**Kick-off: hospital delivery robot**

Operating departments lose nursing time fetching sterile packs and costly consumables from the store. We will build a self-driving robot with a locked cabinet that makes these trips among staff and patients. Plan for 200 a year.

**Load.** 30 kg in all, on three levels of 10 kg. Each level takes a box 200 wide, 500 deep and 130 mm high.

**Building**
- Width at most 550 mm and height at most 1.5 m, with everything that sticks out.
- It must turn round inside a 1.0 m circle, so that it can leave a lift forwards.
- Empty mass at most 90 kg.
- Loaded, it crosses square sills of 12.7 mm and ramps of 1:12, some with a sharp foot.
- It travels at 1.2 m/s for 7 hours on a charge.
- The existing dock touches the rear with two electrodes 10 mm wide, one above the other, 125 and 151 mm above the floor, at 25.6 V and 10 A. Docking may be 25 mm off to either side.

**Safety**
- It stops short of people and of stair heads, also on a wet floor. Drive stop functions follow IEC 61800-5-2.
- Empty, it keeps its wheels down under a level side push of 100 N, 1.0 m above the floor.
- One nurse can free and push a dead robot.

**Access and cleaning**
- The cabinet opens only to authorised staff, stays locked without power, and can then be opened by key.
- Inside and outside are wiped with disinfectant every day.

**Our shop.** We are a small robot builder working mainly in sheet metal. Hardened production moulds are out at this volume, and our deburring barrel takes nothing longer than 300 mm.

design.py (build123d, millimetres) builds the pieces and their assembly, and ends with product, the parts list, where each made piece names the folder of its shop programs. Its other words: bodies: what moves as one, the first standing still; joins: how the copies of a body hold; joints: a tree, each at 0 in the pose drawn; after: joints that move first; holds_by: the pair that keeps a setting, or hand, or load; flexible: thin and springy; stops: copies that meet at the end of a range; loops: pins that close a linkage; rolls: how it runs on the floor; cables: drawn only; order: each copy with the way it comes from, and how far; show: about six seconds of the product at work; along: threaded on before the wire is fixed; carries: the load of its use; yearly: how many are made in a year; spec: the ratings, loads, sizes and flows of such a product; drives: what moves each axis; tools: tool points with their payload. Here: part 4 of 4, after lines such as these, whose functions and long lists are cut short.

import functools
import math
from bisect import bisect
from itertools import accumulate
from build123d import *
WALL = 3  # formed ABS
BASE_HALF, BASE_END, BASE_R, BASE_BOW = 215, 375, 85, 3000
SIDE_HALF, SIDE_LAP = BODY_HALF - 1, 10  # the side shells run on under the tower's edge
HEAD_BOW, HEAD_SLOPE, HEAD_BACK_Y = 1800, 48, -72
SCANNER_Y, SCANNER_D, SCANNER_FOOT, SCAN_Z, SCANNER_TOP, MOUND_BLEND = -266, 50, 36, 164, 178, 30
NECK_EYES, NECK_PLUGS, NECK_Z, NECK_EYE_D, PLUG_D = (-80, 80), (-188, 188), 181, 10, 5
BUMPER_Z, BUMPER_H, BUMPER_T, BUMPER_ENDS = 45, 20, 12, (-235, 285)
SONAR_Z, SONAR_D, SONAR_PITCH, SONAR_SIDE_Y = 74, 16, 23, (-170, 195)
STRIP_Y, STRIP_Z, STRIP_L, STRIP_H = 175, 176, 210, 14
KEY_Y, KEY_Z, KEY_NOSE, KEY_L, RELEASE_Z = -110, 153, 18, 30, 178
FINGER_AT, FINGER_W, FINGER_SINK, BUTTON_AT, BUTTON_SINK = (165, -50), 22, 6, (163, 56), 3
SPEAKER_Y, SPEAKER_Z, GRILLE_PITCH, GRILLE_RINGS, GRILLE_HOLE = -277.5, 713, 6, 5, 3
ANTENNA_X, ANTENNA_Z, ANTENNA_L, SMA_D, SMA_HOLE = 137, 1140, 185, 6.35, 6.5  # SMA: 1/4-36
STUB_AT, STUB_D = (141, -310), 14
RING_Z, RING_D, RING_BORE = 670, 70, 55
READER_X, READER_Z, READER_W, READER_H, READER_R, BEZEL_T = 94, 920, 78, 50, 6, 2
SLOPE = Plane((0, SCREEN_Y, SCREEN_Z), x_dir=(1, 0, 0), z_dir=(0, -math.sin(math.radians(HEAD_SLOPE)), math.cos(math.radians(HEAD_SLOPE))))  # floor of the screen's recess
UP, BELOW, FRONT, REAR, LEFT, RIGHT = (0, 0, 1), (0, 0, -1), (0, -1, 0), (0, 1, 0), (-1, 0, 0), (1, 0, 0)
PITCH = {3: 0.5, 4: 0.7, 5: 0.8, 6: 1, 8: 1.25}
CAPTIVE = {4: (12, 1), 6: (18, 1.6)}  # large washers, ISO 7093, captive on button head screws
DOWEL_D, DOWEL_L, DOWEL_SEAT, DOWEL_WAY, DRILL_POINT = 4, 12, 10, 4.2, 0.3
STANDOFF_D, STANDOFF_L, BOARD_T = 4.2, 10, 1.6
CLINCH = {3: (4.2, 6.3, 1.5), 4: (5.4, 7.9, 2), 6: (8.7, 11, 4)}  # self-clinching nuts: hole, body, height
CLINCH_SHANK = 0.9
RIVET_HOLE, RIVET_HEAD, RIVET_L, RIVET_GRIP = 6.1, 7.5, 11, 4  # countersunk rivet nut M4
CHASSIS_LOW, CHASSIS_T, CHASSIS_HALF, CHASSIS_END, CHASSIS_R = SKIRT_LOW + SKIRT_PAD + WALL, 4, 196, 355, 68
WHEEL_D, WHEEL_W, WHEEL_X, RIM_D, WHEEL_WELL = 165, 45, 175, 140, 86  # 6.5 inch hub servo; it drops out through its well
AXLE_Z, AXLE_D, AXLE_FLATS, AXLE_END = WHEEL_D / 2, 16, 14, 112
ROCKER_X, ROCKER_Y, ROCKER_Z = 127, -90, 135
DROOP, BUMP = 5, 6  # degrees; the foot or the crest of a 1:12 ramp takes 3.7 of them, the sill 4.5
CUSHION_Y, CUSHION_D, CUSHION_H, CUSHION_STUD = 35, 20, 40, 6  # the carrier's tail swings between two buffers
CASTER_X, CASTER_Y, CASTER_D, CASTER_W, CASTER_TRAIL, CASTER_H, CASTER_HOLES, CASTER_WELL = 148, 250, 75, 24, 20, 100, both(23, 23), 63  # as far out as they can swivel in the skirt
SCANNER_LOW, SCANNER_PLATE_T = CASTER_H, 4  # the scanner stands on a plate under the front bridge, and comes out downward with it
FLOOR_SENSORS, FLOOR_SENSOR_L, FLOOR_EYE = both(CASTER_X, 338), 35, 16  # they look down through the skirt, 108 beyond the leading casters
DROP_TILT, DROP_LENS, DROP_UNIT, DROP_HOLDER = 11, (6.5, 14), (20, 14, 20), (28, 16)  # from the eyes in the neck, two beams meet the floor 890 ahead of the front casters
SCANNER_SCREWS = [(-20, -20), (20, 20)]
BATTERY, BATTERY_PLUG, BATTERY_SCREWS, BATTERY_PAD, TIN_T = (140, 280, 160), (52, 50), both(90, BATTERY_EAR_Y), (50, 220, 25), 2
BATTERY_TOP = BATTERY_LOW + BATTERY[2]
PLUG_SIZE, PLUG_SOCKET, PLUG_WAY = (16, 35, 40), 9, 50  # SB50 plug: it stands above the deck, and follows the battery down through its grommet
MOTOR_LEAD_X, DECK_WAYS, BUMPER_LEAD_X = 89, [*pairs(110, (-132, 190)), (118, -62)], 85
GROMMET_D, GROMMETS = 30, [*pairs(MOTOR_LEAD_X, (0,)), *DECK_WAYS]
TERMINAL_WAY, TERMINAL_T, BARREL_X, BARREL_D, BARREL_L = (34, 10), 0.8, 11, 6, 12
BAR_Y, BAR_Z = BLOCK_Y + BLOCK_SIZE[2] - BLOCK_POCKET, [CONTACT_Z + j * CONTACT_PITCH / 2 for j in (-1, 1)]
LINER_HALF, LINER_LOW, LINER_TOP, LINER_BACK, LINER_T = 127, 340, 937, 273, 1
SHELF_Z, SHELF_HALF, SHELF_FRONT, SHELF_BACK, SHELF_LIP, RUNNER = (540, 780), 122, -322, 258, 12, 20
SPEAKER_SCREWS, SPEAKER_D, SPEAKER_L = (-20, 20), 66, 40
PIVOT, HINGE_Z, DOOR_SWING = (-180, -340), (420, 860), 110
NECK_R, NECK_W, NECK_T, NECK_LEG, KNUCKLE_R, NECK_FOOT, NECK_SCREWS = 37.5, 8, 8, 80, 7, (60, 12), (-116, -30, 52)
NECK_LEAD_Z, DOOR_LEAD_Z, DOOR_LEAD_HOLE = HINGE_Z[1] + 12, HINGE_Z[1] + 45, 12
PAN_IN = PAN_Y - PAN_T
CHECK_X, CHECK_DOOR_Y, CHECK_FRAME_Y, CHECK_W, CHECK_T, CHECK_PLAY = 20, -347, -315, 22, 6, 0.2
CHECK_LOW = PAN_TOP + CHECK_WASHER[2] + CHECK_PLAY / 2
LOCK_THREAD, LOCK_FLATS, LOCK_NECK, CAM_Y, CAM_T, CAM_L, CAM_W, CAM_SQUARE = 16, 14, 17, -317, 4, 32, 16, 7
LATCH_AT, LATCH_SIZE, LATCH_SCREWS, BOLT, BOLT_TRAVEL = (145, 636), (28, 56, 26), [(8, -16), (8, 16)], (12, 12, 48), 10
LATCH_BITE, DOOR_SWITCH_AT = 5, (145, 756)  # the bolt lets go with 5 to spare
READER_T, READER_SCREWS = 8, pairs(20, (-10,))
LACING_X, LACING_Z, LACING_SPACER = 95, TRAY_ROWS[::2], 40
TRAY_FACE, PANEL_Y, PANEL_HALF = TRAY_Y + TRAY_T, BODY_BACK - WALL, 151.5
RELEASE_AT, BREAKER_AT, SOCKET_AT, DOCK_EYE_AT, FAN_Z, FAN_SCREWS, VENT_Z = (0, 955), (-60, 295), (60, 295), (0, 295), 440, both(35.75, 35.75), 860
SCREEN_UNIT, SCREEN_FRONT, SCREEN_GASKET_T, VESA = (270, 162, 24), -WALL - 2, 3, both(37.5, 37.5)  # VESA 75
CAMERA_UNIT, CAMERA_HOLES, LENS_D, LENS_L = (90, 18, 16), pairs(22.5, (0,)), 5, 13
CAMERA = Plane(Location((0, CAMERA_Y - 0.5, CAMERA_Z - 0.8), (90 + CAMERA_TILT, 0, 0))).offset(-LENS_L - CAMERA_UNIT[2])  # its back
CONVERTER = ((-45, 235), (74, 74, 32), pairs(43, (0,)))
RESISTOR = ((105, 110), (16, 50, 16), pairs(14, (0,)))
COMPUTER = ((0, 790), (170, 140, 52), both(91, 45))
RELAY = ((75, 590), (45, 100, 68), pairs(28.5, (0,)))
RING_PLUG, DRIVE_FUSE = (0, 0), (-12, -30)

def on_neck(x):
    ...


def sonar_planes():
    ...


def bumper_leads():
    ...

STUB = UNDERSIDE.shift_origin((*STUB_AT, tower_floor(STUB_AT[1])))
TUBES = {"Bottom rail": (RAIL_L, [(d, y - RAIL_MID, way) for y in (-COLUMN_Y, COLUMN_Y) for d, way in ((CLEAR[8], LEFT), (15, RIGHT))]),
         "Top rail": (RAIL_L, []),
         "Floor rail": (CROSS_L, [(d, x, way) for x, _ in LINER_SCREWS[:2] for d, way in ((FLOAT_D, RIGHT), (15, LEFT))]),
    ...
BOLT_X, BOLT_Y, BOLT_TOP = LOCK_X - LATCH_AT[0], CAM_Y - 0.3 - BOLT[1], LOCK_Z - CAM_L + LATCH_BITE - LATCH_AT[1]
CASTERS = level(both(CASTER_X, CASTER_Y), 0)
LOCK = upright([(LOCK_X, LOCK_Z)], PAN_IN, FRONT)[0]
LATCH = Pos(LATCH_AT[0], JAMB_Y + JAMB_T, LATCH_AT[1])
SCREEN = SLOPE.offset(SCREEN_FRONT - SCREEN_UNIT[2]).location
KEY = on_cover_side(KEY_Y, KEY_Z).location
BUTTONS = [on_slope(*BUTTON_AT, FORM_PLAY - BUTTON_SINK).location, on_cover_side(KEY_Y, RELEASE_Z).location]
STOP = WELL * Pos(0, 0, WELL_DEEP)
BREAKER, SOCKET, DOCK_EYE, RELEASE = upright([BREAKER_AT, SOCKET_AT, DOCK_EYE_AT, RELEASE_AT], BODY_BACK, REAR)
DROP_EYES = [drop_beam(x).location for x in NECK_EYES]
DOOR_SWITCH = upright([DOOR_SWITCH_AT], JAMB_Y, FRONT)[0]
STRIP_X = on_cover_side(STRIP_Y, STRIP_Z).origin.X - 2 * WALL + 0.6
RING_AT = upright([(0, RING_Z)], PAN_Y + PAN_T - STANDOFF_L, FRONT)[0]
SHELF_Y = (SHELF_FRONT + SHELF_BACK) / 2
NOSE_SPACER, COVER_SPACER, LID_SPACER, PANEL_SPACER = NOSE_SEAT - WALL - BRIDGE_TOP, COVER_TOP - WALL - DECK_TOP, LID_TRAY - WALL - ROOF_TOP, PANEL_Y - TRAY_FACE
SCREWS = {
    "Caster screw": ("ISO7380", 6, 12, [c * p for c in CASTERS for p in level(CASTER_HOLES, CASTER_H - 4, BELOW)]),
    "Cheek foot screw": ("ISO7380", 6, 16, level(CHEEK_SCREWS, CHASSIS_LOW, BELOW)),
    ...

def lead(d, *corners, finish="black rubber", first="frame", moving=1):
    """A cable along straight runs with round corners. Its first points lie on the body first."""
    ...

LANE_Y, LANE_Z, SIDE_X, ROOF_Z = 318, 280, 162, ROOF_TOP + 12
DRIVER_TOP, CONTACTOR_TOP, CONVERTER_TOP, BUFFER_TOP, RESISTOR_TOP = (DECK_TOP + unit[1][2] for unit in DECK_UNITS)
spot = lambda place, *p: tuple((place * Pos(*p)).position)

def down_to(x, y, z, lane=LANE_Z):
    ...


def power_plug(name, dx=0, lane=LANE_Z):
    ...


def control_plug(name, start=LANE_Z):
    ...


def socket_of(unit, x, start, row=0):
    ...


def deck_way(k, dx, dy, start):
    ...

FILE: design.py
def harness():
    red, side, plug = "red plastic", BASE_HALF - 10, BATTERY_TOP + PLUG_SOCKET + PLUG_SIZE[2]
    front_edge, rear_edge = (tuple(p.origin) for p in bumper_leads())
    sonars = [p.location for p in sonar_planes()]
    neck = lambda r, a: (PIVOT[0] + r * math.cos(math.radians(a)), PIVOT[1] + r * math.sin(math.radians(a)), NECK_LEAD_Z)
    x, y = BATTERY_PLUG
    (eye_x, eye_y), eye_top, over_arm = FLOOR_SENSORS[-1], CHASSIS_LOW + FLOOR_SENSOR_L, 160
    cables = [
        lead(6, (x, y - 8, plug), (x, y - 8, 302), (-100, -10, 302), (BREAKER_AT[0], 200, 302), (BREAKER_AT[0], PANEL_Y - 34, 302), finish=red),  # both battery leads have 200 of slack
        lead(6, (BREAKER_AT[0], PANEL_Y - 34, 287), (BREAKER_AT[0], 220, 287), *power_plug("battery", -3.6, 287), finish=red),
        lead(6, (x, y + 8, plug), (x, y + 8, 290), (-75, y + 8, 290), (-75, y + 8, 248), (10, y + 8, 248), *power_plug("battery", 3.6, 248)),
        lead(6, *power_plug("drive", -3.6, 295)[::-1], *down_to(65, 245, CONTACTOR_TOP, 295), finish=red),
        lead(6, *down_to(85, 222, CONTACTOR_TOP, 300)[::-1], *down_to(10, -45, DRIVER_TOP, 300), finish=red),
        lead(6, *power_plug("drive", 3.6, 265)[::-1], *down_to(-10, -45, DRIVER_TOP, 265)),
        *(lead(3.5, (BARREL_X, BAR_Y - BARREL_L, z), (BARREL_X, y, z), (BARREL_X, y, 272), *power_plug("dock", dx, 272), finish=finish)
          for z, y, dx, finish in ((BAR_Z[1], 316, -2.5, red), (BAR_Z[0], 308, 2.5, "black rubber"))),
        lead(6, spot(SOCKET, 0, 0, -18), (SOCKET_AT[0], 250, SOCKET_AT[1]), *power_plug("socket", 0, SOCKET_AT[1])),
        lead(3, spot(SOCKET, -3, 5, -18), *socket_of(RELAY, SOCKET_AT[0] + 3, SOCKET_AT[1] + 5, 1)),
        lead(4, spot(DOCK_EYE, 0, 0, -25), *socket_of(COMPUTER, DOCK_EYE_AT[0], DOCK_EYE_AT[1])),
        lead(3, spot(KEY, 0, 0, -25), (170, KEY_Y, KEY_Z), (170, -68, 168), *deck_way(4, 6, -6, 168), *power_plug("key")),
        lead(5, *power_plug("converter", 0, 262)[::-1], *down_to(CONVERTER[0][0] - 4.6, 215, CONVERTER_TOP, 262)),
        lead(3, *down_to(CONVERTER[0][0] + 13.9, 215, CONVERTER_TOP, 272)[::-1], *down_to(-28, -45, DRIVER_TOP, 272), finish=red),
        lead(5, (-65, 278, 216), (-65, LANE_Y, 216), *control_plug("supply", 400)),
        lead(5, (-25, 278, 216), (-25, 309, 216), *socket_of(COMPUTER, 18, 500)),
        lead(3, *power_plug("gauge")[::-1], *control_plug("gauge")),
        lead(4, *down_to(0, -100, DRIVER_TOP, 290)[::-1], *socket_of(COMPUTER, 25, 290)),
        lead(4, *down_to(85, 250, CONTACTOR_TOP, 285)[::-1], *socket_of(RELAY, 70, 285)),
        lead(5, *down_to(52, -105, DRIVER_TOP, 275)[::-1], *socket_of(RELAY, 83, 275, 1)),
        lead(5, *down_to(55, -80, DRIVER_TOP, 255)[::-1], (RESISTOR[0][0], -20, 255), *down_to(RESISTOR[0][0], 92, RESISTOR_TOP, 255)),
        lead(3, *down_to(CONVERTER[0][0] + 23.1, 215, CONVERTER_TOP, 278)[::-1], *down_to(-15, 68, BUFFER_TOP, 278), finish=red),
        lead(3, *down_to(CONVERTER[0][0] + 31, 215, CONVERTER_TOP, 250)[::-1], *down_to(-7, 68, BUFFER_TOP, 250)),  # the buffer's return
        lead(4, *down_to(20, -105, DRIVER_TOP, 268)[::-1], *socket_of(RELAY, 62, 268)),  # the encoders' signals, for the speed monitor
        lead(4, spot(STOP, 4, 0, -45), spot(STOP, 4, 0, -70), (110, 303, ROOF_Z + 10), (110, 303, 680), *socket_of(RELAY, 85, 680)),
        lead(3, *down_to(-55, 28, BUFFER_TOP, 310)[::-1], (-110, 303, 310), (-110, 303, ROOF_Z + 10), spot(STOP, -5, -3, -70), spot(STOP, -5, -3, -45)),  # the brake release: buffer to stop button,
        lead(3, spot(STOP, -3, 5, -45), spot(STOP, -3, 5, -70), (-4, 310, ROOF_Z + 10), (-4, 310, RELEASE_AT[1]), spot(RELEASE, 4, 0, -25)),  # to the release button,
        lead(3, spot(RELEASE, -4, 0, -25), (4, 310, RELEASE_AT[1]), (115, 310, RELEASE_AT[1]), (115, 310, LANE_Z), *deck_way(4, 6, 6, 184)[::-1], (172, -56, 184), (172, KEY_Y + 4, 180), spot(BUTTONS[1], 4, 3, -25)),  # to the release switch,
        lead(5, spot(BUTTONS[1], -4, 2, -25), (166, KEY_Y - 4, RELEASE_Z), (166, -62, RELEASE_Z), *deck_way(4, -7, 0, RELEASE_Z), *down_to(35, -100, DRIVER_TOP)),  # to the coils' terminals
        lead(3, spot(BUTTONS[1], 2, -4, -25), (172, KEY_Y + 2, 172), (172, -62, 173), *deck_way(4, 1, 0, 173), *socket_of(RELAY, 70, LANE_Z, 1)),
        lead(3, front_edge, (BUMPER_LEAD_X, -338, BUMPER_Z), (BUMPER_LEAD_X, -338, 114), (BUMPER_LEAD_X, -200, 114), *deck_way(1, 0, -7, over_arm), *socket_of(RELAY, 77, LANE_Z)),
        lead(3, rear_edge, (BUMPER_LEAD_X, 338, BUMPER_Z), (BUMPER_LEAD_X, 338, 150), *socket_of(RELAY, BUMPER_LEAD_X, 220)),
        lead(4, *socket_of(RELAY, 65, 675)[::-1], *control_plug("relay", 675)),
        lead(4, *socket_of(COMPUTER, -30, 690)[::-1], *control_plug("computer", 690)),
        lead(3, spot(sonars[0], -12, 0, -14), (-12, -338, SONAR_Z), (-70, -338, SONAR_Z), (-70, -338, 114), (-70, -162, 114), (-70, -162, SONAR_Z), (-200, -162, SONAR_Z)),
        lead(5, (0, SCANNER_Y + SCANNER_D / 2, 120), (0, -212, 120), (-80, -180, 135), *deck_way(0, 0, 5, over_arm), *socket_of(COMPUTER, 32, LANE_Z)),
        lead(3, (12, SCANNER_Y + SCANNER_D / 2, 120), (12, -212, 120), (80, -175, 135), *deck_way(1, 0, 7, over_arm), *socket_of(RELAY, 77, LANE_Z, 1)),
        lead(3, spot(sonars[-1], -12, 0, -14), (-12, 338, SONAR_Z), (-85, 338, SONAR_Z), (-85, 338, 122), (-side, SONAR_SIDE_Y[1] + 12, 122), (-side, SONAR_SIDE_Y[1] + 12, SONAR_Z + 11)),
        *(lead(3, (-eye_x, j * eye_y, eye_top), (-eye_x, j * eye_y, 92), (0, j * (eye_y - 10), 92), (eye_x - 3, j * eye_y, 92), (eye_x - 3, j * eye_y, eye_top)) for j in (-1, 1)),
        lead(3, (eye_x + 2, -eye_y, eye_top), (eye_x + 2, -eye_y, 112), (92, -315, 112), (92, -200, 114), *deck_way(1, 7, 0, over_arm), *socket_of(RELAY, 74, LANE_Z, -1)),
        lead(3, (eye_x + 2, eye_y, eye_top), (eye_x + 2, eye_y, 130), *socket_of(RELAY, 88, 220, -1)),
        *(lead(3, spot(eye, 0, -DROP_UNIT[1] / 2, -24), spot(eye, 0, -28, -24), *deck_way(k, dx, dy, over_arm), *socket_of(RELAY, 62 + 6 * k, LANE_Z, -1))
          for k, (eye, (dx, dy)) in enumerate(zip(DROP_EYES, ((0, -6), (-7, 0))))),
        lead(3, spot(STUB.location, 0, 0, -10), (STUB_AT[0], -308, 280), (SIDE_X + 6, -305, 280), (SIDE_X, -100, 300), (SIDE_X - 3, 200, 880), (SIDE_X - 3, 309, 880), *socket_of(COMPUTER, 28, 880)),
        lead(3, (LATCH_AT[0] + LATCH_SIZE[0] / 2, -314, 630), (175, -314, 630), (SIDE_X + 2, -130, 630), (SIDE_X + 2, 200, 686), (SIDE_X + 2, LANE_Y, 686), *control_plug("latch", 686)),
        lead(3, spot(DOOR_SWITCH, 0, 0, -20), (DOOR_SWITCH_AT[0], -298, DOOR_SWITCH_AT[1]), (SIDE_X + 8, -298, DOOR_SWITCH_AT[1]), (SIDE_X, -130, DOOR_SWITCH_AT[1]), (SIDE_X, LANE_Y, 698), *control_plug("door switch", 698)),
        lead(3, spot(RING_AT, *RING_PLUG, BOARD_T), (0, -358.5, RING_Z), (0, -358.5, 730), (READER_X, -341.5, 850), (READER_X, -341.5, READER_Z - READER_H / 2 - BEZEL_T), first="door", moving=99),
        lead(3, (READER_X - READER_W / 2 - BEZEL_T, -341.5, READER_Z), (0, -341.5, READER_Z), (-70, -346, NECK_LEAD_Z), (-143, -346, NECK_LEAD_Z), neck(NECK_R + 1, 28), neck(NECK_R + 3, NECK_LEG - 3), neck(0, 0),
             (*PIVOT, DOOR_LEAD_Z), (PIVOT[0], -250, DOOR_LEAD_Z), (-SIDE_X, -130, DOOR_LEAD_Z), (-SIDE_X, 200, DOOR_LEAD_Z), (-SIDE_X, LANE_Y, 690), *control_plug("door", 690), first="door", moving=13),
        lead(6, spot(SCREEN, 70, 0, 0), spot(SCREEN, 70, 0, -60), (70, -140, ROOF_Z), *socket_of(COMPUTER, 70, ROOF_Z)),
        lead(4, *(spot(CAMERA.location, -36, v, CAMERA_UNIT[2] / 2) for v in (-CAMERA_UNIT[1] / 2, -32)), (-70, -280, ROOF_Z), *socket_of(COMPUTER, -70, ROOF_Z)),
        lead(3, *(SLOPE.from_local_coords((x, FINGER_AT[1], z)) for x, z in ((FINGER_AT[0], -FINGER_SINK - WALL - 14), (FINGER_AT[0], -48), (110, -48), (110, SCREEN_FRONT - SCREEN_UNIT[2])))),
        lead(4, spot(BUTTONS[0], 0, 0, -25), spot(BUTTONS[0], 0, 0, -60), (103, -120, ROOF_Z), (103, 303, ROOF_Z), (103, 303, 672), *socket_of(RELAY, 74, 672)),  # the round button stops it from the front
        lead(2, (-20, LINER_BACK + LINER_T, FAN_Z), (-20, 300, FAN_Z), *socket_of(COMPUTER, 11, 520), finish="#78b428 plastic"),  # bonds the cabinet to the computer's ground
        lead(3, (0, PANEL_Y - 12, FAN_Z + 40), (0, PANEL_Y - 12, FAN_Z + 58), *control_plug("fan", FAN_Z + 80)),
    ]
    for i, name in ((-1, "left"), (1, "right")):
        way = 2 + (i > 0)
        cables += [
            lead(7, (i * AXLE_END, 0, AXLE_Z), (i * MOTOR_LEAD_X, 0, AXLE_Z), (i * MOTOR_LEAD_X, 0, 275), *down_to(i * 45, -50, DRIVER_TOP, 275), first=f"{name} carrier", moving=3),
            lead(3, (i * 200, -154, 66), (i * 80, -154, 62), (i * 80, 105, 62), (i * side, 105, 66), (i * side, SONAR_SIDE_Y[1] - 23, 66)),
            lead(3, (i * side, SONAR_SIDE_Y[1] - 10, SONAR_Z + 11), (i * side, SONAR_SIDE_Y[1] - 10, 130), *deck_way(way, 0, -5, 130), *control_plug(f"sonar {name}")),
            lead(3, (i * (STRIP_X - 2), 196, STRIP_Z), *deck_way(way, 0, 6, STRIP_Z), *control_plug(f"strip {name}")),
            lead(3, (i * (SIDE_X + 3), SPEAKER_Y + SPEAKER_D / 2, SPEAKER_Z), (i * (SIDE_X + 3), -150, SPEAKER_Z), (i * (SIDE_X + 3), 200, 892), (i * (SIDE_X + 3), 309, 892), *socket_of(COMPUTER, i * 40, 892)),
            lead(3, (i * ANTENNA_X, HEAD_BACK_Y - 10, ANTENNA_Z), (i * ANTENNA_X, -102, ANTENNA_Z), (i * ANTENNA_X, -102, ROOF_Z), (i * 90, -20, ROOF_Z), *socket_of(COMPUTER, i * 58, ROOF_Z)),
        ]
    return cables


# ---------------------------------------------------------------- the product
def made(material, finish, *names):
    return {name: {"folder": name.lower().replace(" ", "_"), "material": material, "finish": finish} for name in names}


def bought(what, finish, grams, material="steel", threads=None):
    return {"bought": what, "finish": finish, "grams": grams, "material": material, **({"threads": threads} if threads else {})}


def thread(male, d, pitch, start, end, at=(0, 0)):
    return {"male": male, "d": d, "pitch": pitch, "from": [*at, start], "to": [*at, end]}


def tapped(places, d, depth):
    return [thread(False, d, PITCH[d], 0, depth, p) for p in places]


def n(name, *numbers):
    """Names of copies; for a screw with no numbers, all of them."""
    return [f"{name}-{k}" for k in numbers or range(1, len(SCREWS[name][3]) + 1)]


def put(copies, way=UP, travel=60, **more):
    return {"put": [copies] if isinstance(copies, str) else copies, "from": list(way), "travel": travel, **more}


def drive_in(name, *numbers):
    """The step for screws that all point one way."""
    way = Plane(SCREWS[name][3][numbers[0] - 1 if numbers else 0]).z_dir
    return put(n(name, *numbers), [round(v, 4) for v in way], SCREWS[name][2] + 2)


def group(name, first, *steps):
    return {"group": name, "steps": [{"put": [first] if isinstance(first, str) else first}, *steps]}


def out_of(place, sign=1):
    return [round(sign * v, 4) for v in Plane(place).z_dir]


def joined(how, one, *others):
    return [[one, other, how] for other in others]


WHITE, BLACK, FOUR, SIX = "#ecece6 plastic", "black plastic", (1, 2, 3, 4), (1, 2, 3, 4, 5, 6)
HUB = "6.5 inch brushless hub servo motor 24 V 160 W, 8 N m rated, 15 N m peak, with Hall sensors, 1400-line encoder, 8 N m brake and polyurethane tyre"
CASTER = "swivel castor 75 mm, 20 trail, with ball race and non-marking tread, 60 kg"
PACK = "LiFePO4 battery 25.6 V 30 Ah with protection board, thermistor, keyed SB50 socket and its plug"
SCANNER = "laser scanner 270 degrees 10 m, 12 V 3.6 W, with mirror motor, encoder and outputs for switched protective fields to 3 m"
LATCH_UNIT, LOCK_UNIT, KEY_UNIT = "electric latch 12 V 6 W with geared motor and sprung bolt, 30 N, locked without power", "cam lock 16 mm, 180 degrees, with detent", "key switch 16 mm 24 V 2 A with key"
SLOPE_OUT = out_of(SLOPE.location)
sides = ((1, "left", LEFT), (2, "right", RIGHT))
four_of = lambda k: range(4 * k - 3, 4 * k + 1)
side_blocks, side_ribs = lambda k: n("Shell block", *range(6 * k - 5, 6 * k + 1)), lambda k: n("Side rib", *range(3 * k - 2, 3 * k + 1))

product = {
    "name": "Hospital delivery robot",
    "yearly": 200,
    "pieces": {
        **made("ABS", WHITE, "Skirt", "Base cover", "Tower shell", "Chin hood", "Head back", "Top cover", "Side shell", "Door skin", "Ring cap", "Shell block", "Tower block", "Side rib", "Surround block"),
        **made("ABS", "#e8c020 plastic", "Stop well"),
        **made("ABS", "#46484a paint", "Door surround"),
        **made("aluminium 5052-H32", "#ecece6 paint", "Rear panel"),
        **made("PA12", "#b9b4f0 plastic", "Reader bezel"),
        **made("PA12", BLACK, "Camera cradle", "Sensor holder"),
        **made("acrylic", "#ff7af0 plastic", "Ring diffuser"),
        **made("acrylic", "#6cc8ff plastic", "Side diffuser"),
        **made("mild steel S235", "black paint", "Chassis plate", "Caster bridge", "Nose bridge", "Bay rib"),
        **made("mild steel S235", "zinc steel", "Axle cap", "Rocker arm", "Battery tray", "Contact bracket"),
        **made("aluminium 6061-T6", "aluminium", "Wheel carrier", "Rocker cheek", "Column", "Riser", "Hinge block", "Check lug"),
        **made("aluminium 5052-H32", "aluminium", "Deck plate", "Scanner plate", "Roof plate", "Electronics tray", "Head bracket", "Head rib", "Camera bracket", "Door pan", "Ring hatch", "Lacing bar", "Cabinet shim"),
        **made("aluminium 6063-T6", "aluminium", *TUBES, "Hinge stay"),
        **made("stainless steel 304", "stainless steel", "Liner bottom", "Liner top", "Liner back", "Jamb plate", "Shelf runner", "Shelf", "Gooseneck", "Lock cam", "Door check"),
        **made("stainless steel 303", "stainless steel", "Rocker pin"),
        **made("foam", "black rubber", "Battery pad", "Screen gasket", "Door gasket"),
        **made("acetal (POM)", BLACK, "Contact block"),
        **made("brass C360", "nickel", "Contact bar"),
        **made("FR4", "green plastic", "Power board", "Control board", "Ring board"),
        **{name: {"bought": f"{kind} {'M' * (kind != 'TAPPING')}{d}x{length}"} for name, (kind, d, length, _) in SCREWS.items() if kind != "CAPTIVE"},
        **{name: bought(f"button head screw M{d} x {length} with captive washer, {CAPTIVE[d][0]} across", "zinc steel", round(d * d * (length + 3 * d) / 150, 1), threads=[thread(True, d, PITCH[d], 0, CAPTIVE[d][1] - length)])
           for name, (kind, d, length, _) in SCREWS.items() if kind == "CAPTIVE"},
        **{name: bought(f"hexagon spacer M4 x {length:g}, male-female", "nickel", round(0.33 * length), "brass", [thread(True, 4, 0.7, 0, -7), thread(False, 4, 0.7, length, length - 10)])
           for name, length in (("Nose spacer", NOSE_SPACER), ("Cover spacer", COVER_SPACER), ("Lid spacer", LID_SPACER), ("Panel spacer", PANEL_SPACER), ("Lacing spacer", LACING_SPACER))},
        **{f"Nut M{d}": bought(f"panel nut M{d} x 1", "nickel", grams, "brass", [thread(False, d, 1, 0, high)]) for d, high, grams in ((12, 3, 1.4), (16, 3, 2.8), (22, 5, 10))},
        "Antenna nut": bought("SMA nut 1/4-36", "brass", 0.4, "brass", [thread(False, SMA_D, 0.706, 0, 2)]),
        "Standoff": {"bought": f"STANDOFF M3x{STANDOFF_L}"},
        **{name: {"bought": f"CLINCH M{d}"} for name, d in (("Hatch nut", 3), ("Clinch nut", 4), ("Caster nut", 6))},
        # The liner is too hard for plated steel nuts, and is passivated with its nuts in.
        "Liner nut": bought("self-clinching nut M4 of age-hardened stainless steel A286, for stainless sheet from 1 mm", "stainless steel", 0.7, "stainless steel", [thread(False, 4, PITCH[4], CLINCH[4][2], -CLINCH_SHANK)]),
        "Rivet nut": bought("countersunk rivet nut M4, grip 1.5 to 3.5", "zinc steel", 1.3, threads=[thread(False, 4, 0.7, -RIVET_GRIP, -RIVET_L)]),
        "Fan nut": {"bought": "ISO10511 M4"},
        "Check washer": {"bought": "NYLON M8"},
        "Check bush": bought("flanged sintered bronze bush 4 x 8 x 10", "brass", 3.5, "bronze"),
        "Ring terminal": bought("crimped ring terminal M4 for 2.5 mm2, angled 90 degrees, insulated", "nickel", 1.5, "copper"),
        "Cam washer": {"bought": "ISO7089 M4"},
        "Lid washer": {"bought": "NYLON M4"},
        "Hinge spring": {**bought("stack of five disc springs DIN 2093 C 12.5 x 6.2 x 0.35, 120 N at 3 high", "stainless steel", 1.3, "spring steel"), "flexible": True},
        "Hinge pin": bought("shoulder screw ISO 7379 6 x 12, M5", "stainless steel", 6, threads=[thread(True, 5, 0.8, 0, -9.5)]),
        "Rocker bush": bought("flanged polymer plain bush 16 x 20 x 20", "#d9cf9a plastic", 4, "acetal (POM)"),
        "Rocker buffer": bought("polyurethane buffer 20 x 40, 90 Shore A, with steel stud M6", "#d8a030 plastic", 20, "polyurethane rubber", [thread(True, 6, 1, 0, -CUSHION_STUD)]),
        "Cheek dowel": {"bought": f"ISO2338 {DOWEL_D}x{DOWEL_L}"},
        "Hinge bush": bought("flanged polymer plain bush 6 x 8 x 8", "#d9cf9a plastic", 0.4, "acetal (POM)"),
        "Hub motor stator": bought(HUB, "steel", 1900),
        "Hub motor rotor": bought(HUB, "aluminium", 1250, "aluminium"),
        "Tyre": bought(HUB, "dark grey rubber", 350, "polyurethane rubber"),
        "Caster plate": bought(CASTER, "zinc steel", 160),
        "Caster fork": bought(CASTER, "zinc steel", 170),
        "Caster wheel": bought(CASTER, "grey rubber", 120, "polyurethane rubber"),
        "Battery": bought(PACK, "#2a5aa8 plastic", 7000, "ABS"),
        "Battery plug": bought(PACK, "grey plastic", 35, "PC"),
        "Laser scanner": bought(SCANNER, BLACK, 120, "PC", tapped(SCANNER_SCREWS, 3, 6)),
        "Mirror rotor": bought(SCANNER, "chrome", 10, "aluminium"),
        "Motor driver": bought("dual servo driver 24 V, 15 A rated and 30 A peak a channel, CAN, with two-channel safe torque off, quick-stop input with a set ramp, encoder outputs, soft start, brake chopper, and supplies of their own for logic and brake outputs", "black paint", 430, "aluminium"),
        "Brake resistor": bought("aluminium-clad brake resistor 3.9 ohm, for 500 J a stop", "aluminium", 35, "aluminium"),
        "Brake buffer": bought("buffer module 24 V 1.5 A, 19 Wh, with its own charger and fuse", BLACK, 220, "ABS"),
        "Contactor": bought("DC contactor 50 A, 12 V coil 2 W, with coil suppressor and mirror contact", BLACK, 220, "PBT"),
        "Converter": bought("DC converter 24 V to 12 V 10 A", "aluminium", 280, "aluminium"),
        "Computer": bought("fanless navigation computer 12 V 20 W with Wi-Fi, lift radio, CAN, RS485, inertial sensor and audio amplifier", "dark grey paint", 1500, "aluminium"),
        "Safety relay": bought("two-channel configurable safety relay 12 V 3 W with inputs for stop buttons, contact edges, scanner fields, floor and drop sensors and interlocks, speed, direction and ramp monitor (safe stop 1) for two encoders, quick-stop output, contactor monitoring and four safe contacts", "#e8c020 plastic", 250, "PA6"),
        "Front bumper": bought("safety contact edge 20 x 12, 8k2, 620 long", "black rubber", 130, "rubber EPDM"),
        "Rear bumper": bought("safety contact edge 20 x 12, 8k2, 520 long", "black rubber", 110, "rubber EPDM"),
        "Ultrasonic sensor": bought("ultrasonic sensor pair 12 V 0.2 W, RS485", "#30322f plastic", 18, "ABS"),
        "LED strip": bought("blue LED strip 12 V 1 W, 200 long", "white plastic", 5, "PET"),
        "Deck grommet": bought("rubber grommet for a 30 mm hole in 4 mm plate", "black rubber", 2.5, "rubber EPDM"),
        "Plug grommet": bought("rubber grommet for a 50 mm hole in 4 mm plate", "black rubber", 4, "rubber EPDM"),
        "Jamb grommet": bought("rubber grommet for a 12 mm hole in 2 mm sheet", "black rubber", 0.6, "rubber EPDM"),
        "Blanking plug": bought("rubber blanking grommet for a 5 mm hole in 3 mm sheet", "dark grey rubber", 0.2, "rubber EPDM"),
        "Key switch": bought(KEY_UNIT, "chrome", 25, "zinc", [thread(True, 16, 1, 0, -14)]),
        "Key": bought(KEY_UNIT, BLACK, 6, "ABS"),
        "Push button": bought("stainless push button 16 mm, two break contacts 24 V 2 A", "stainless steel", 15, "stainless steel", [thread(True, 16, 1, 0, -14)]),
        "Release switch": bought("key switch 16 mm, three changeover contacts 24 V 2 A; its own key comes out only with the brakes on", "chrome", 25, "zinc", [thread(True, 16, 1, 0, -14)]),  # staff keep its key
        "Release button": bought("momentary stainless push button 16 mm, flush, spring return, one make contact 24 V 2 A", "stainless steel", 15, "stainless steel", [thread(True, 16, 1, 0, -14)]),
        "Emergency stop button": bought("emergency stop button 22 mm, sealed, twist release, three break contacts 24 V 3 A", "#c8201c plastic", 55, "PA6", [thread(True, 22, 1, 0, -14)]),
        "Circuit breaker": bought("thermal circuit breaker 32 V 40 A, panel mount", BLACK, 35, "PBT", [thread(True, 12, 1, 0, 7)]),

        "Charge socket": bought("keyed charge socket M16, 2 poles 15 A and an interlock pin", "nickel", 15, "zinc", [thread(True, 16, 1, 0, -12)]),
        "Fan": bought("fan 80 x 25, 12 V 1.5 W", BLACK, 80, "PBT"),
        "Fan guard": bought("wire finger guard for an 80 mm fan", "chrome", 15),
        "Fan filter": bought("washable mesh dust screen for an 80 mm fan", BLACK, 10, "PA6"),
        "Speaker": bought("boxed speaker 66 mm, 8 ohm 10 W", BLACK, 140, "ABS", tapped([(z, 0) for z in SPEAKER_SCREWS], 4, 8)),
        "Latch body": bought(LATCH_UNIT, "zinc steel", 130, threads=[{"male": False, "d": 4, "pitch": 0.7, "from": [x, 0, z], "to": [x, 8, z]} for x, z in LATCH_SCREWS]),
        "Latch bolt": bought(LATCH_UNIT, "steel", 25),
        "Door switch": bought("plunger door switch M12, 8 mm stroke, with 4 N ejector spring, 24 V 1 A", "nickel", 15, "brass", [thread(True, 12, 1, 0, -12)]),
        "Lock body": bought(LOCK_UNIT, "chrome", 45, "zinc", [thread(True, LOCK_THREAD, 1, 0, -LOCK_NECK)]),
        "Lock plug": bought(LOCK_UNIT, "chrome", 25, "brass", [thread(False, 4, 0.7, PAN_IN - CAM_Y - CAM_T, PAN_IN - CAM_Y + 7)]),
        "Card reader": bought("card and code reader with lit face, 12 V 1.5 W, RS485", "#ffffff plastic", 50, "PC", tapped(READER_SCREWS, 3, 6)),
        "Touch panel": bought("10.8 inch touch screen (picture 239 x 135) with display computer, 12 V 10 W, VESA 75", "#cfe0ff plastic", 1100, "aluminium", tapped(VESA, 4, 8)),
        "Depth camera": bought("depth camera, 87 x 58 degrees, USB 5 V 2 W", BLACK, 70, "aluminium", tapped(CAMERA_HOLES, 3, 7)),
        "Dock camera": bought("docking camera M16, USB 5 V 0.5 W", BLACK, 15, "aluminium", [thread(True, 16, 1, 0, -14)]),
        "Fingerprint reader": bought("optical fingerprint reader, USB 5 V 0.5 W", "#14208c plastic", 18, "ABS"),
        "Floor sensor": bought("infrared floor sensor M12 with background suppression at 50 mm, 12 V 0.3 W", BLACK, 8, "ABS", [thread(True, 12, 1, 0, -20)]),
        "Drop sensor": bought("laser range sensor to 4 m with a taught switching window, 12 V 0.4 W", BLACK, 10, "ABS"),
        "Stub antenna": bought("stub antenna 14 mm for the lift and door radio", BLACK, 8, "ABS"),
        "Antenna": bought("Wi-Fi rod antenna with SMA bulkhead socket", BLACK, 25, "TPE", [thread(True, SMA_D, 0.706, 0, -10)]),
    },
    "bodies": {
        "frame": ["Chassis plate-1"],
        **{f"{name} carrier": [f"Wheel carrier-{k}", f"Axle cap-{k}", f"Hub motor stator-{k}", *n("Axle cap screw", *four_of(k)),
                               f"Rocker arm-{k}", f"Caster plate-{k}", *n("Rocker bush", 2 * k - 1, 2 * k), *n("Arm screw", *four_of(k)), *n("Caster screw", *four_of(k))] for k, name, _ in sides},
        **{f"{name} wheel": [f"Hub motor rotor-{k}", f"Tyre-{k}"] for k, name, _ in sides},
        **{f"caster fork {k}": [f"Caster fork-{k}"] for k in FOUR},
        **{f"caster wheel {k}": [f"Caster wheel-{k}"] for k in FOUR},
        "door": ["Door pan-1", "Door skin-1", "Door gasket-1", "Ring board-1", "Ring diffuser-1", "Ring cap-1", "Card reader-1", "Reader bezel-1", "Lock body-1", "Nut M16-5",
                 *n("Gooseneck", 1, 2), *n("Hinge bush", 1, 2), *n("Gooseneck screw"), *n("Reader screw"), *n("Standoff", 9, 10, 11), *n("Board screw", 9, 10, 11),
                 "Ring hatch-1", *n("Hatch nut", *FOUR), *n("Hatch screw"), "Clinch nut-1", "Check washer-2", "Check bush-2", "Check screw-2"],
        "check link": ["Door check-1"],
        "lock plug": ["Lock plug-1", "Lock cam-1", "Cam washer-1", "Cam screw-1"],
        "latch bolt": ["Latch bolt-1"],
        "mirror": ["Mirror rotor-1"],
    },
    "joins": [
        *joined("weld", "Chassis plate-1", "Caster bridge-1", "Nose bridge-1", *n("Bay rib", 1, 2)),  # MAG fillets
        *(j for k in (1, 2) for rail in ("Bottom rail", "Top rail") for j in joined("weld", f"{rail}-{k}", f"Front upright-{k}", f"Rear upright-{k}")),  # TIG
        *joined("weld", "Floor rail-1", *n("Front upright", 1, 2)), *joined("weld", "Floor rail-2", *n("Rear upright", 1, 2)),
        *(j for k in (1, 2) for j in joined("weld", f"Top rail-{k}", *n("Cross rail", 1, 2), "Roof plate-1")),
        *joined("weld", "Liner bottom-1", "Liner top-1", "Liner back-1", "Jamb plate-1", *n("Shelf runner", 1, 2)),  # TIG seams; the runners are spot welded
        *joined("weld", "Liner top-1", "Liner back-1", "Jamb plate-1", *n("Shelf runner", 3, 4)),
        *(j for k in (1, 2) for j in joined("rests", f"Shelf-{k}", *n("Shelf runner", k, k + 2))),
        *(j for k in (1, 2) for j in joined("press", f"Wheel carrier-{k}", *n("Rocker bush", 2 * k - 1, 2 * k))),
        *([f"Hub motor stator-{k}", f"Axle cap-{k}", "clamp"] for k in (1, 2)),  # the cap stands 0.5 off the carrier and squeezes the flats
        *([f"Cheek dowel-{k}", f"Rocker cheek-{k}", "press"] for k in FOUR),
        *joined("weld", "Head bracket-1", *n("Head rib", 1, 2)),  # TIG stitches, on the outer side
        *([f"Hinge bush-{k}", f"Gooseneck-{k}", "press"] for k in (1, 2)),
        *joined("press", "Caster bridge-1", *n("Caster nut", *range(1, 9))),  # clinched
        *joined("press", "Door pan-1", "Clinch nut-1", *n("Hatch nut", *FOUR)), *joined("press", "Head bracket-1", *n("Clinch nut", 2, 3)), *joined("press", "Liner bottom-1", *n("Liner nut", *FOUR)),
        *(j for tube_, nuts in (("Front upright-1", FOUR), ("Rear upright-1", (5, 7, 9)), ("Rear upright-2", (6, 8, 10)))
          for j in joined("crimp", tube_, *n("Rivet nut", *nuts))),
        *joined("press", "Deck plate-1", *n("Standoff", *FOUR)), *joined("press", "Electronics tray-1", *n("Standoff", 5, 6, 7, 8)), *joined("press", "Ring hatch-1", *n("Standoff", 9, 10, 11)),
        *joined("glue", "Deck plate-1", "Battery pad-1"), *joined("glue", "Touch panel-1", "Screen gasket-1"),  # self-adhesive
        *joined("glue", "Skirt-1", "Front bumper-1", "Rear bumper-1", *n("Ultrasonic sensor", *SIX)),  # polyurethane
        *joined("glue", "Base cover-1", *n("Side diffuser", 1, 2)), *([f"LED strip-{k}", f"Side diffuser-{k}", "glue"] for k in (1, 2)),
        *(j for k in (1, 2) for j in joined("glue", f"Sensor holder-{k}", "Base cover-1", f"Drop sensor-{k}")),
        *joined("glue", "Tower shell-1", "Chin hood-1", "Camera cradle-1", "Fingerprint reader-1", "Stub antenna-1", *n("Tower block", 1, 2)), *joined("glue", "Top cover-1", "Stop well-1"),  # methacrylate
        *(j for k in (1, 2) for j in joined("glue", f"Side shell-{k}", *side_blocks(k), *side_ribs(k))),
        *joined("glue", "Door surround-1", *n("Surround block", *SIX)),
        *joined("glue", "Door pan-1", "Door skin-1", "Door gasket-1"),  # methacrylate, which makes the door a stiff box; the gasket is self-adhesive
        *joined("glue", "Ring diffuser-1", "Door skin-1", "Ring cap-1"), *joined("glue", "Card reader-1", "Reader bezel-1"),
    ],
    "joints": [
        *({"name": f"{name} suspension", "type": "hinge", "on": "frame", "moves": f"{name} carrier", "at": [way[0] * ROCKER_X, ROCKER_Y, ROCKER_Z], "axis": RIGHT, "range": [-DROOP, BUMP]}  # off 0 only on an uneven floor
          for _, name, way in sides),
        *({"name": f"{name} wheel", "type": "hinge", "on": f"{name} carrier", "moves": f"{name} wheel", "at": [way[0] * WHEEL_X, 0, AXLE_Z], "axis": RIGHT} for _, name, way in sides),
        *({"name": f"caster swivel {k}", "type": "hinge", "on": body, "moves": f"caster fork {k}", "at": spot(c, 0, 0, 86), "axis": UP} for k, c, body in zip(FOUR, CASTERS, ("left carrier", "right carrier", "frame", "frame"))),
        *({"name": f"caster roll {k}", "type": "hinge", "on": f"caster fork {k}", "moves": f"caster wheel {k}", "at": spot(c, 0, CASTER_TRAIL, CASTER_D / 2), "axis": RIGHT} for k, c in zip(FOUR, CASTERS)),
        {"name": "latch", "type": "slide", "on": "frame", "moves": "latch bolt", "at": spot(LATCH, BOLT_X, 4, 20), "axis": BELOW, "range": [0, BOLT_TRAVEL], "holds_by": ["Latch body-1", "Latch bolt-1"]},  # a spring inside the latch throws the bolt
        {"name": "door", "type": "hinge", "on": "frame", "moves": "door", "at": [*PIVOT, HINGE_Z[0]], "axis": BELOW, "range": [0, DOOR_SWING], "after": {"latch": BOLT_TRAVEL}, "holds_by": ["Hinge spring-1", "Gooseneck-1"]},
        {"name": "door check", "type": "hinge", "on": "door", "moves": "check link", "at": [CHECK_X, CHECK_DOOR_Y, CHECK_LOW], "axis": UP},
        {"name": "key lock", "type": "hinge", "on": "door", "moves": "lock plug", "at": spot(LOCK, 0, 0, 0), "axis": FRONT, "range": [0, 180], "holds_by": ["Lock body-1", "Lock plug-1"]},  # its tumblers hold it; the override key is kept elsewhere
        {"name": "scan mirror", "type": "hinge", "on": "frame", "moves": "mirror", "at": [0, SCANNER_Y, SCANNER_LOW + 40], "axis": UP},
    ],
    "loops": [{"between": ["check link", "frame"], "type": "slot", "at": [CHECK_X, CHECK_FRAME_Y, CHECK_LOW], "axis": UP, "along": REAR}],
    "stops": [
        *({"joint": f"{name} suspension", "at": BUMP, "between": [f"Wheel carrier-{k}", f"Rocker buffer-{k + 2}"]} for k, name, _ in sides),
        *({"joint": f"{name} suspension", "at": -DROOP, "between": [f"Wheel carrier-{k}", f"Rocker buffer-{k}"]} for k, name, _ in sides),
        {"joint": "door", "at": DOOR_SWING, "between": ["Door check-1", "Check bush-1"]},
        {"joint": "door", "at": 0, "between": ["Door gasket-1", "Jamb plate-1"]},
    ],
    "drives": [
        *({"joint": f"{name} wheel", "by": [f"Hub motor stator-{k}", f"Hub motor rotor-{k}"], "rated": 8, "peak": 15, "speed": 835, "brake": True} for k, name, _ in sides),  # 1.2 m/s
        {"joint": "latch", "by": ["Latch body-1", "Latch bolt-1"], "rated": 30, "peak": 45, "speed": 20},
        {"joint": "scan mirror", "by": ["Laser scanner-1", "Mirror rotor-1"], "rated": 0.003, "peak": 0.008, "speed": 5400},
    ],
    "rolls": {"along": FRONT, "wheels": [*([f"{name} wheel", f"Tyre-{k}"] for k, name, _ in sides), *([f"caster roll {k}", f"Caster wheel-{k}"] for k in FOUR)]},
    "tools": [{"on": "Shelf-1", "at": [0, SHELF_Y, SHELF_Z[0] + LINER_T], "payload_kg": 30}],  # the load of the whole cabinet, which is spread over floor and shelves
    "carries": [{"on": [copy], "newtons": 100} for copy in ("Liner bottom-1", "Shelf-1", "Shelf-2")],
    "spec": {"size": [round(BASE_HALF + BUMPER_T + KEY.position.X + KEY_NOSE + KEY_L), 2 * (BASE_END + BUMPER_T), ANTENNA_Z + ANTENNA_L], "volts": 25.6, "watts": 85, "run_hours": 7,  # the width takes in the key
             "grams": 70000},
    # Battery rail, 25.6 V 40 A: battery, breaker, power board. Dock bars and charge socket feed it, 10 A, each through an ideal diode (0.4 W), then a 15 A fuse.
    # Drive rail, 25.6 V 30 A: power board, contactor, dual driver, which starts softly and has the brake resistor for the 77 J of a stop. A 7 mm lead to each hub carries phases, Hall sensors, encoder and brake.
    # Logic rail, 25.6 V 7.5 A, switched by the key through the power board: converter, the driver's logic, brake buffer. 12 V 10 A from the converter: computer and control board.
    # Brake rail, 25.6 V 1 A: from the logic rail through a contact of the safety relay, the driver's brake output and the release switch to both coils.
    # From the computer: driver (CAN), scanner, depth camera, dock camera, touch panel (with fingerprint reader), speakers, antennas.
    # From the control board, 12 V and its own 5 V: latch, side strips, fan, ultrasonic bus, door switch, card reader and ring, battery gauge, safety relay; through the relay, floor and drop sensors.
    # Stop button, the round button on the head, contact edges, a floor sensor with no floor or a broken lead, a charge plug and the release switch each open the safety relay.
    # Its contacts cut the brake rail, both torque-off inputs of the driver and the contactor's 12 V coil; it resets only if the contactor's mirror contact has closed.
    # It reads both encoders, and also opens above 0.25 m/s in reverse, or while a drop sensor finds no floor ahead. Loaded, on a wet floor (friction 0.3) and with 0.2 s of delay,
    # a stop takes 0.07 m from that speed (the floor sensors give 0.108) and 0.74 m from 1.2 m/s (the drop sensors give 0.89).
    # Down a wet 1:12 ramp it takes 1.4 m, and the bumper is 0.12 ahead of the scanner: the field is 1.7 m at 1.2 m/s, 0.7 m to 0.6 m/s and 0.35 m to 0.25 m/s.
    # The scanner's field gives a safe stop 1 (IEC 61800-5-2), which keeps the rear casters down: through the torque-off lead the relay calls the driver's quick stop, a ramp of 1 m/s2.
    # The relay opens at standstill, and at once if the encoders show that the ramp is missed.
    # Brake release, 24 V 1 A: buffer, the stop button's third contact, release button, release switch, coils, all in series. The keyed switch changes both leads of the coils over to this rail;
    # the brakes then lift only while the button on the rear panel is held, and the stop button still applies them. It works for 45 minutes with no battery or driver.
    # The leads are tied to the lacing bars, and the door's to the upper gooseneck; ties and the small plugs' bodies are left out
    "cables": harness(),
    "order": [
        {"put": ["Chassis plate-1"]}, put(["Caster bridge-1", "Nose bridge-1"]), put(n("Bay rib", 1, 2), UP, 100), put(n("Caster nut", *range(1, 9)), UP, 10),
        put(n("Floor sensor", *FOUR), BELOW), put(n("Nut M12", 3, 4, 5, 6)), put(n("Rocker buffer", 1, 2), UP, 10),
        *(step for k, name, _ in sides for step in (
            *(group(f"cheek {c}", f"Rocker cheek-{c}", put(f"Cheek dowel-{c}", BELOW, 12)) for c in (2 * k - 1, 2 * k)),
            group(f"{name} rocker", f"Wheel carrier-{k}", put(f"Rocker bush-{2 * k - 1}", LEFT, 25), put(f"Rocker bush-{2 * k}", RIGHT, 25), put(f"Rocker arm-{k}", BELOW), drive_in("Arm screw", *four_of(k)),
                  put(f"Rocker pin-{k}", RIGHT, 70), put(f"@cheek {2 * k - 1}", LEFT, 20), drive_in("Pin screw", 2 * k - 1), put(f"@cheek {2 * k}", RIGHT, 20), drive_in("Pin screw", 2 * k)),
            put(f"@{name} rocker", UP, 200))),
        drive_in("Cheek foot screw"), put(n("Column", *FOUR), UP, 180), drive_in("Column screw"),
        put("Contact bracket-1"), drive_in("Contact bracket screw"), put(n("Nose spacer", 1, 2)),
        group("deck", "Deck plate-1", put("Battery pad-1", BELOW), put(n("Rocker buffer", 3, 4), BELOW, 10), put(n("Deck grommet", *range(1, len(GROMMETS) + 1)) + ["Plug grommet-1"], UP, 10), put(n("Standoff", *FOUR), BELOW, 12), put(["Power board-1", "Motor driver-1", "Contactor-1", "Converter-1", "Brake buffer-1", "Brake resistor-1"]),
              drive_in("Board screw", *FOUR), drive_in("Deck unit screw"), put(n("Cover spacer", *SIX))),
        put("@deck"), drive_in("Cheek top screw"),
        group("skirt", "Skirt-1", put("Front bumper-1", FRONT, 160), put("Rear bumper-1", REAR, 120),
              *(put(f"Ultrasonic sensor-{k + 1}", out_of(p.location, -1), 20) for k, p in enumerate(sonar_planes()))),
        put("@skirt", BELOW, 110), drive_in("Skirt screw"),
        group("cover", "Base cover-1", *(step for k, _, way in sides for step in (put(f"Side diffuser-{k}", way, 15), put(f"LED strip-{k}", [-way[0], 0, 0], 15),
                                                                                 put(f"Blanking plug-{k}", out_of(on_neck(NECK_PLUGS[k - 1]).location), 8))),
              put(["Key switch-1", "Key-1"], out_of(KEY), 30), put("Nut M16-1", out_of(KEY, -1), 30), put("Release switch-1", out_of(BUTTONS[1]), 30), put("Nut M16-3", out_of(BUTTONS[1], -1), 30),
              put(n("Sensor holder", 1, 2), REAR, 20), put(n("Drop sensor", 1, 2), out_of(DROP_EYES[0], -1), 16)),
        put("@cover", UP, 200), drive_in("Nose screw"), drive_in("Cover screw"),
        group("contacts", "Contact block-1", put(n("Contact bar", 1, 2), REAR, 15), drive_in("Contact screw"), put(n("Ring terminal", 1, 2), FRONT, 15), put(n("Terminal screw"), FRONT, 20)),
        put("@contacts", REAR, 40), drive_in("Contact block screw"),
        put(n("Riser", *FOUR), UP, 80),
        group("frame", n("Bottom rail", 1, 2), put(n("Front upright", 1, 2) + n("Rear upright", 1, 2)), put(n("Floor rail", 1, 2), BELOW, 100), put(n("Top rail", 1, 2)), put(n("Cross rail", 1, 2)), put("Roof plate-1"),
              put(n("Rivet nut", *FOUR), LEFT, 15), put(n("Rivet nut", *range(5, 11)), REAR, 15),
              *(step for k, _, way in sides for step in (put(f"Speaker-{k}", way), put(n("Speaker screw", 2 * k - 1, 2 * k), [-way[0], 0, 0], 35)))),
        group("left wall", "Liner bottom-1", put(n("Liner nut", *FOUR), UP, 10), put(n("Shelf runner", 1, 2), RIGHT)), group("right wall", "Liner top-1", put(n("Shelf runner", 3, 4), LEFT)),
        group("cabinet", "@left wall", put("@right wall", RIGHT, 280), put("Liner back-1", REAR), put("Jamb plate-1", FRONT),
              put("Jamb grommet-1", FRONT, 8), put(n("Hinge block", 1, 2), FRONT), put(n("Hinge stay", 1, 2), REAR), drive_in("Hinge block screw"),
              put(["Latch body-1", "Latch bolt-1"], REAR), drive_in("Latch screw"), put("Door switch-1", FRONT, 25), put("Nut M12-1", REAR, 25),
              put("Check lug-1", REAR), drive_in("Lug screw"), put("Check washer-1", UP, 10), put("Door check-1", REAR), put("Check bush-1", UP, 10), drive_in("Check screw", 1)),
        group("body", "@frame", put("@cabinet", FRONT, 620), put(n("Liner screw"), BELOW, 35), put(n("Cabinet shim", *SIX), REAR, 25), drive_in("Jamb screw"), drive_in("Stay screw")),
        put("@body"), *({"put": n("Frame bolt", k, k + 2), "path": [[0, 0, 90], [100 * way[0], 0, 0]]} for k, _, way in sides), {"put": n("Shelf", 1, 2), "path": [[0, 0, SHELF_LIP + 2], [0, -620, 0]]},
        group("ring", "Ring hatch-1", put(n("Standoff", 9, 10, 11), REAR, 12), put("Ring board-1", FRONT), drive_in("Board screw", 9, 10, 11)),
        group("door", "Door pan-1", put(n("Hatch nut", *FOUR), FRONT, 10), put("Clinch nut-1", BELOW, 10), put(n("Gooseneck", 1, 2), LEFT, 240), drive_in("Gooseneck screw"),
              put(n("Hinge bush", 1, 2), BELOW, 12), put("Door gasket-1", REAR), put("Door skin-1", FRONT), put("Ring diffuser-1", FRONT), put("Ring cap-1", FRONT),
              put("@ring", REAR), drive_in("Hatch screw"), put("Card reader-1", FRONT), drive_in("Reader screw"), put("Reader bezel-1", FRONT),
              put(["Lock body-1", "Lock plug-1"], FRONT), put("Nut M16-5", REAR), put("Lock cam-1", REAR), put("Cam washer-1", REAR), drive_in("Cam screw")),
        put("@door", FRONT, 80, aside={"Latch bolt-1": [0, 0, -BOLT_TRAVEL]}), put(n("Hinge spring", 1, 2), UP, 10), put(n("Hinge pin", 1, 2), UP, 24), put("Check washer-2", LEFT, 25), put("Check bush-2", UP, 10), drive_in("Check screw", 2),
        group("camera", "Camera bracket-1", put("Depth camera-1", out_of(CAMERA.location)), drive_in("Camera screw")),
        group("screen", "Head bracket-1", put("Head rib-1", LEFT), put("Head rib-2", RIGHT), put(n("Clinch nut", 2, 3), FRONT, 10), put("Touch panel-1", SLOPE_OUT),
              {"put": n("Screen screw"), "path": [out_of(SLOPE.location, -10), [0, 80, 0], [0, 0, 180]]}, put("Screen gasket-1", SLOPE_OUT)), put("@screen", UP, 200), drive_in("Head bracket screw"),
        group("tower", "Tower shell-1", put("Chin hood-1", BELOW), put("Stub antenna-1", out_of(STUB.location), 15), put("Fingerprint reader-1", out_of(SLOPE.location, -1), 20),
              put("Push button-1", SLOPE_OUT, 30), put("Nut M16-2", out_of(SLOPE.location, -1), 30), put("Tower block-1", RIGHT), put("Tower block-2", LEFT),
              put("Camera cradle-1", REAR), put("@camera", out_of(CAMERA.location, -1), 32), drive_in("Camera bracket screw")),
        put("@tower", FRONT, 300), drive_in("Tower screw"),
        group("surround", "Door surround-1", put(n("Surround block", *SIX), REAR)), put("@surround", FRONT), drive_in("Surround screw"),
        group("tray", "Electronics tray-1", put(n("Standoff", 5, 6, 7, 8), FRONT, 12), put(["Control board-1", "Computer-1", "Safety relay-1"], REAR), drive_in("Board screw", 5, 6, 7, 8), drive_in("Tray unit screw")),
        put("@tray", REAR, 120), drive_in("Tray screw"), put(n("Panel spacer", *SIX) + n("Lacing spacer", *FOUR), REAR), put(n("Lacing bar", 1, 2), REAR), drive_in("Lacing screw"), put(n("Lid spacer", *SIX)),
        # What wears goes in from below, with the robot on a stand and its sides still open. Casters, scanner and battery are changed so with no shell off; a motor's plug is reached behind a side shell.
        *(step for k in FOUR for step in (put([f"Caster {part}-{k}" for part in ("plate", "fork", "wheel")], BELOW, 110), drive_in("Caster screw", *four_of(k)))),
        *(step for k in (1, 2) for step in (put([f"Hub motor stator-{k}", f"Hub motor rotor-{k}", f"Tyre-{k}"], BELOW, 170), put(f"Axle cap-{k}", BELOW, 70),
                                            drive_in("Axle cap screw", *four_of(k)))),
        group("battery", "Battery tray-1", put(["Battery-1", "Battery plug-1"])), put("@battery", BELOW, 230), drive_in("Battery screw"),
        group("scanner", "Scanner plate-1", put(["Laser scanner-1", "Mirror rotor-1"]), drive_in("Scanner screw")), put("@scanner", BELOW, 180), drive_in("Scanner plate screw"),
        *(step for k, name, way in sides for step in (group(f"{name} side", f"Side shell-{k}", put(side_blocks(k), [-way[0], 0, 0]), put(side_ribs(k), [-way[0], 0, 0])),
                                                      {"put": [f"@{name} side"], "path": [[0, 0, 6], [0, SIDE_LAP + 2, 0], [80 * way[0], 0, 0]]})),
        group("lid", "Top cover-1", put("Stop well-1"), put("Emergency stop button-1"), put("Nut M22-1", BELOW)),
        drive_in("Block screw"), put("@lid", UP, 200), put(n("Lid washer", *SIX), UP, 10), drive_in("Lid screw"),
        group("head back", "Head back-1", put(n("Antenna", 1, 2), REAR, 15), put(n("Antenna nut", 1, 2), FRONT, 15)), put("@head back", REAR), drive_in("Head back screw"),
        group("rear panel", "Rear panel-1", put(["Release button-1", "Charge socket-1", "Dock camera-1", "Fan filter-1"], REAR), put([*n("Nut M16", 4, 6, 7), "Circuit breaker-1", "Fan-1"], FRONT), put("Nut M12-2", REAR),
              put("Fan guard-1", FRONT), drive_in("Fan screw"), put(n("Fan nut", *FOUR), FRONT, 10)),
        put("@rear panel", REAR, 80), drive_in("Panel screw"),
    ],
    "show": [{"move": {"roll": 600, "scan mirror": 1080}, "seconds": 2}, {"light": True, "move": {"latch": BOLT_TRAVEL}, "seconds": 0.5}, {"move": {"door": 100}, "seconds": 1.3},
             {"move": {"door": 0}, "seconds": 1.2}, {"move": {"latch": 0}, "seconds": 0.5}, {"move": {"roll": 1000, "scan mirror": 1800}, "seconds": 1.3}],
}
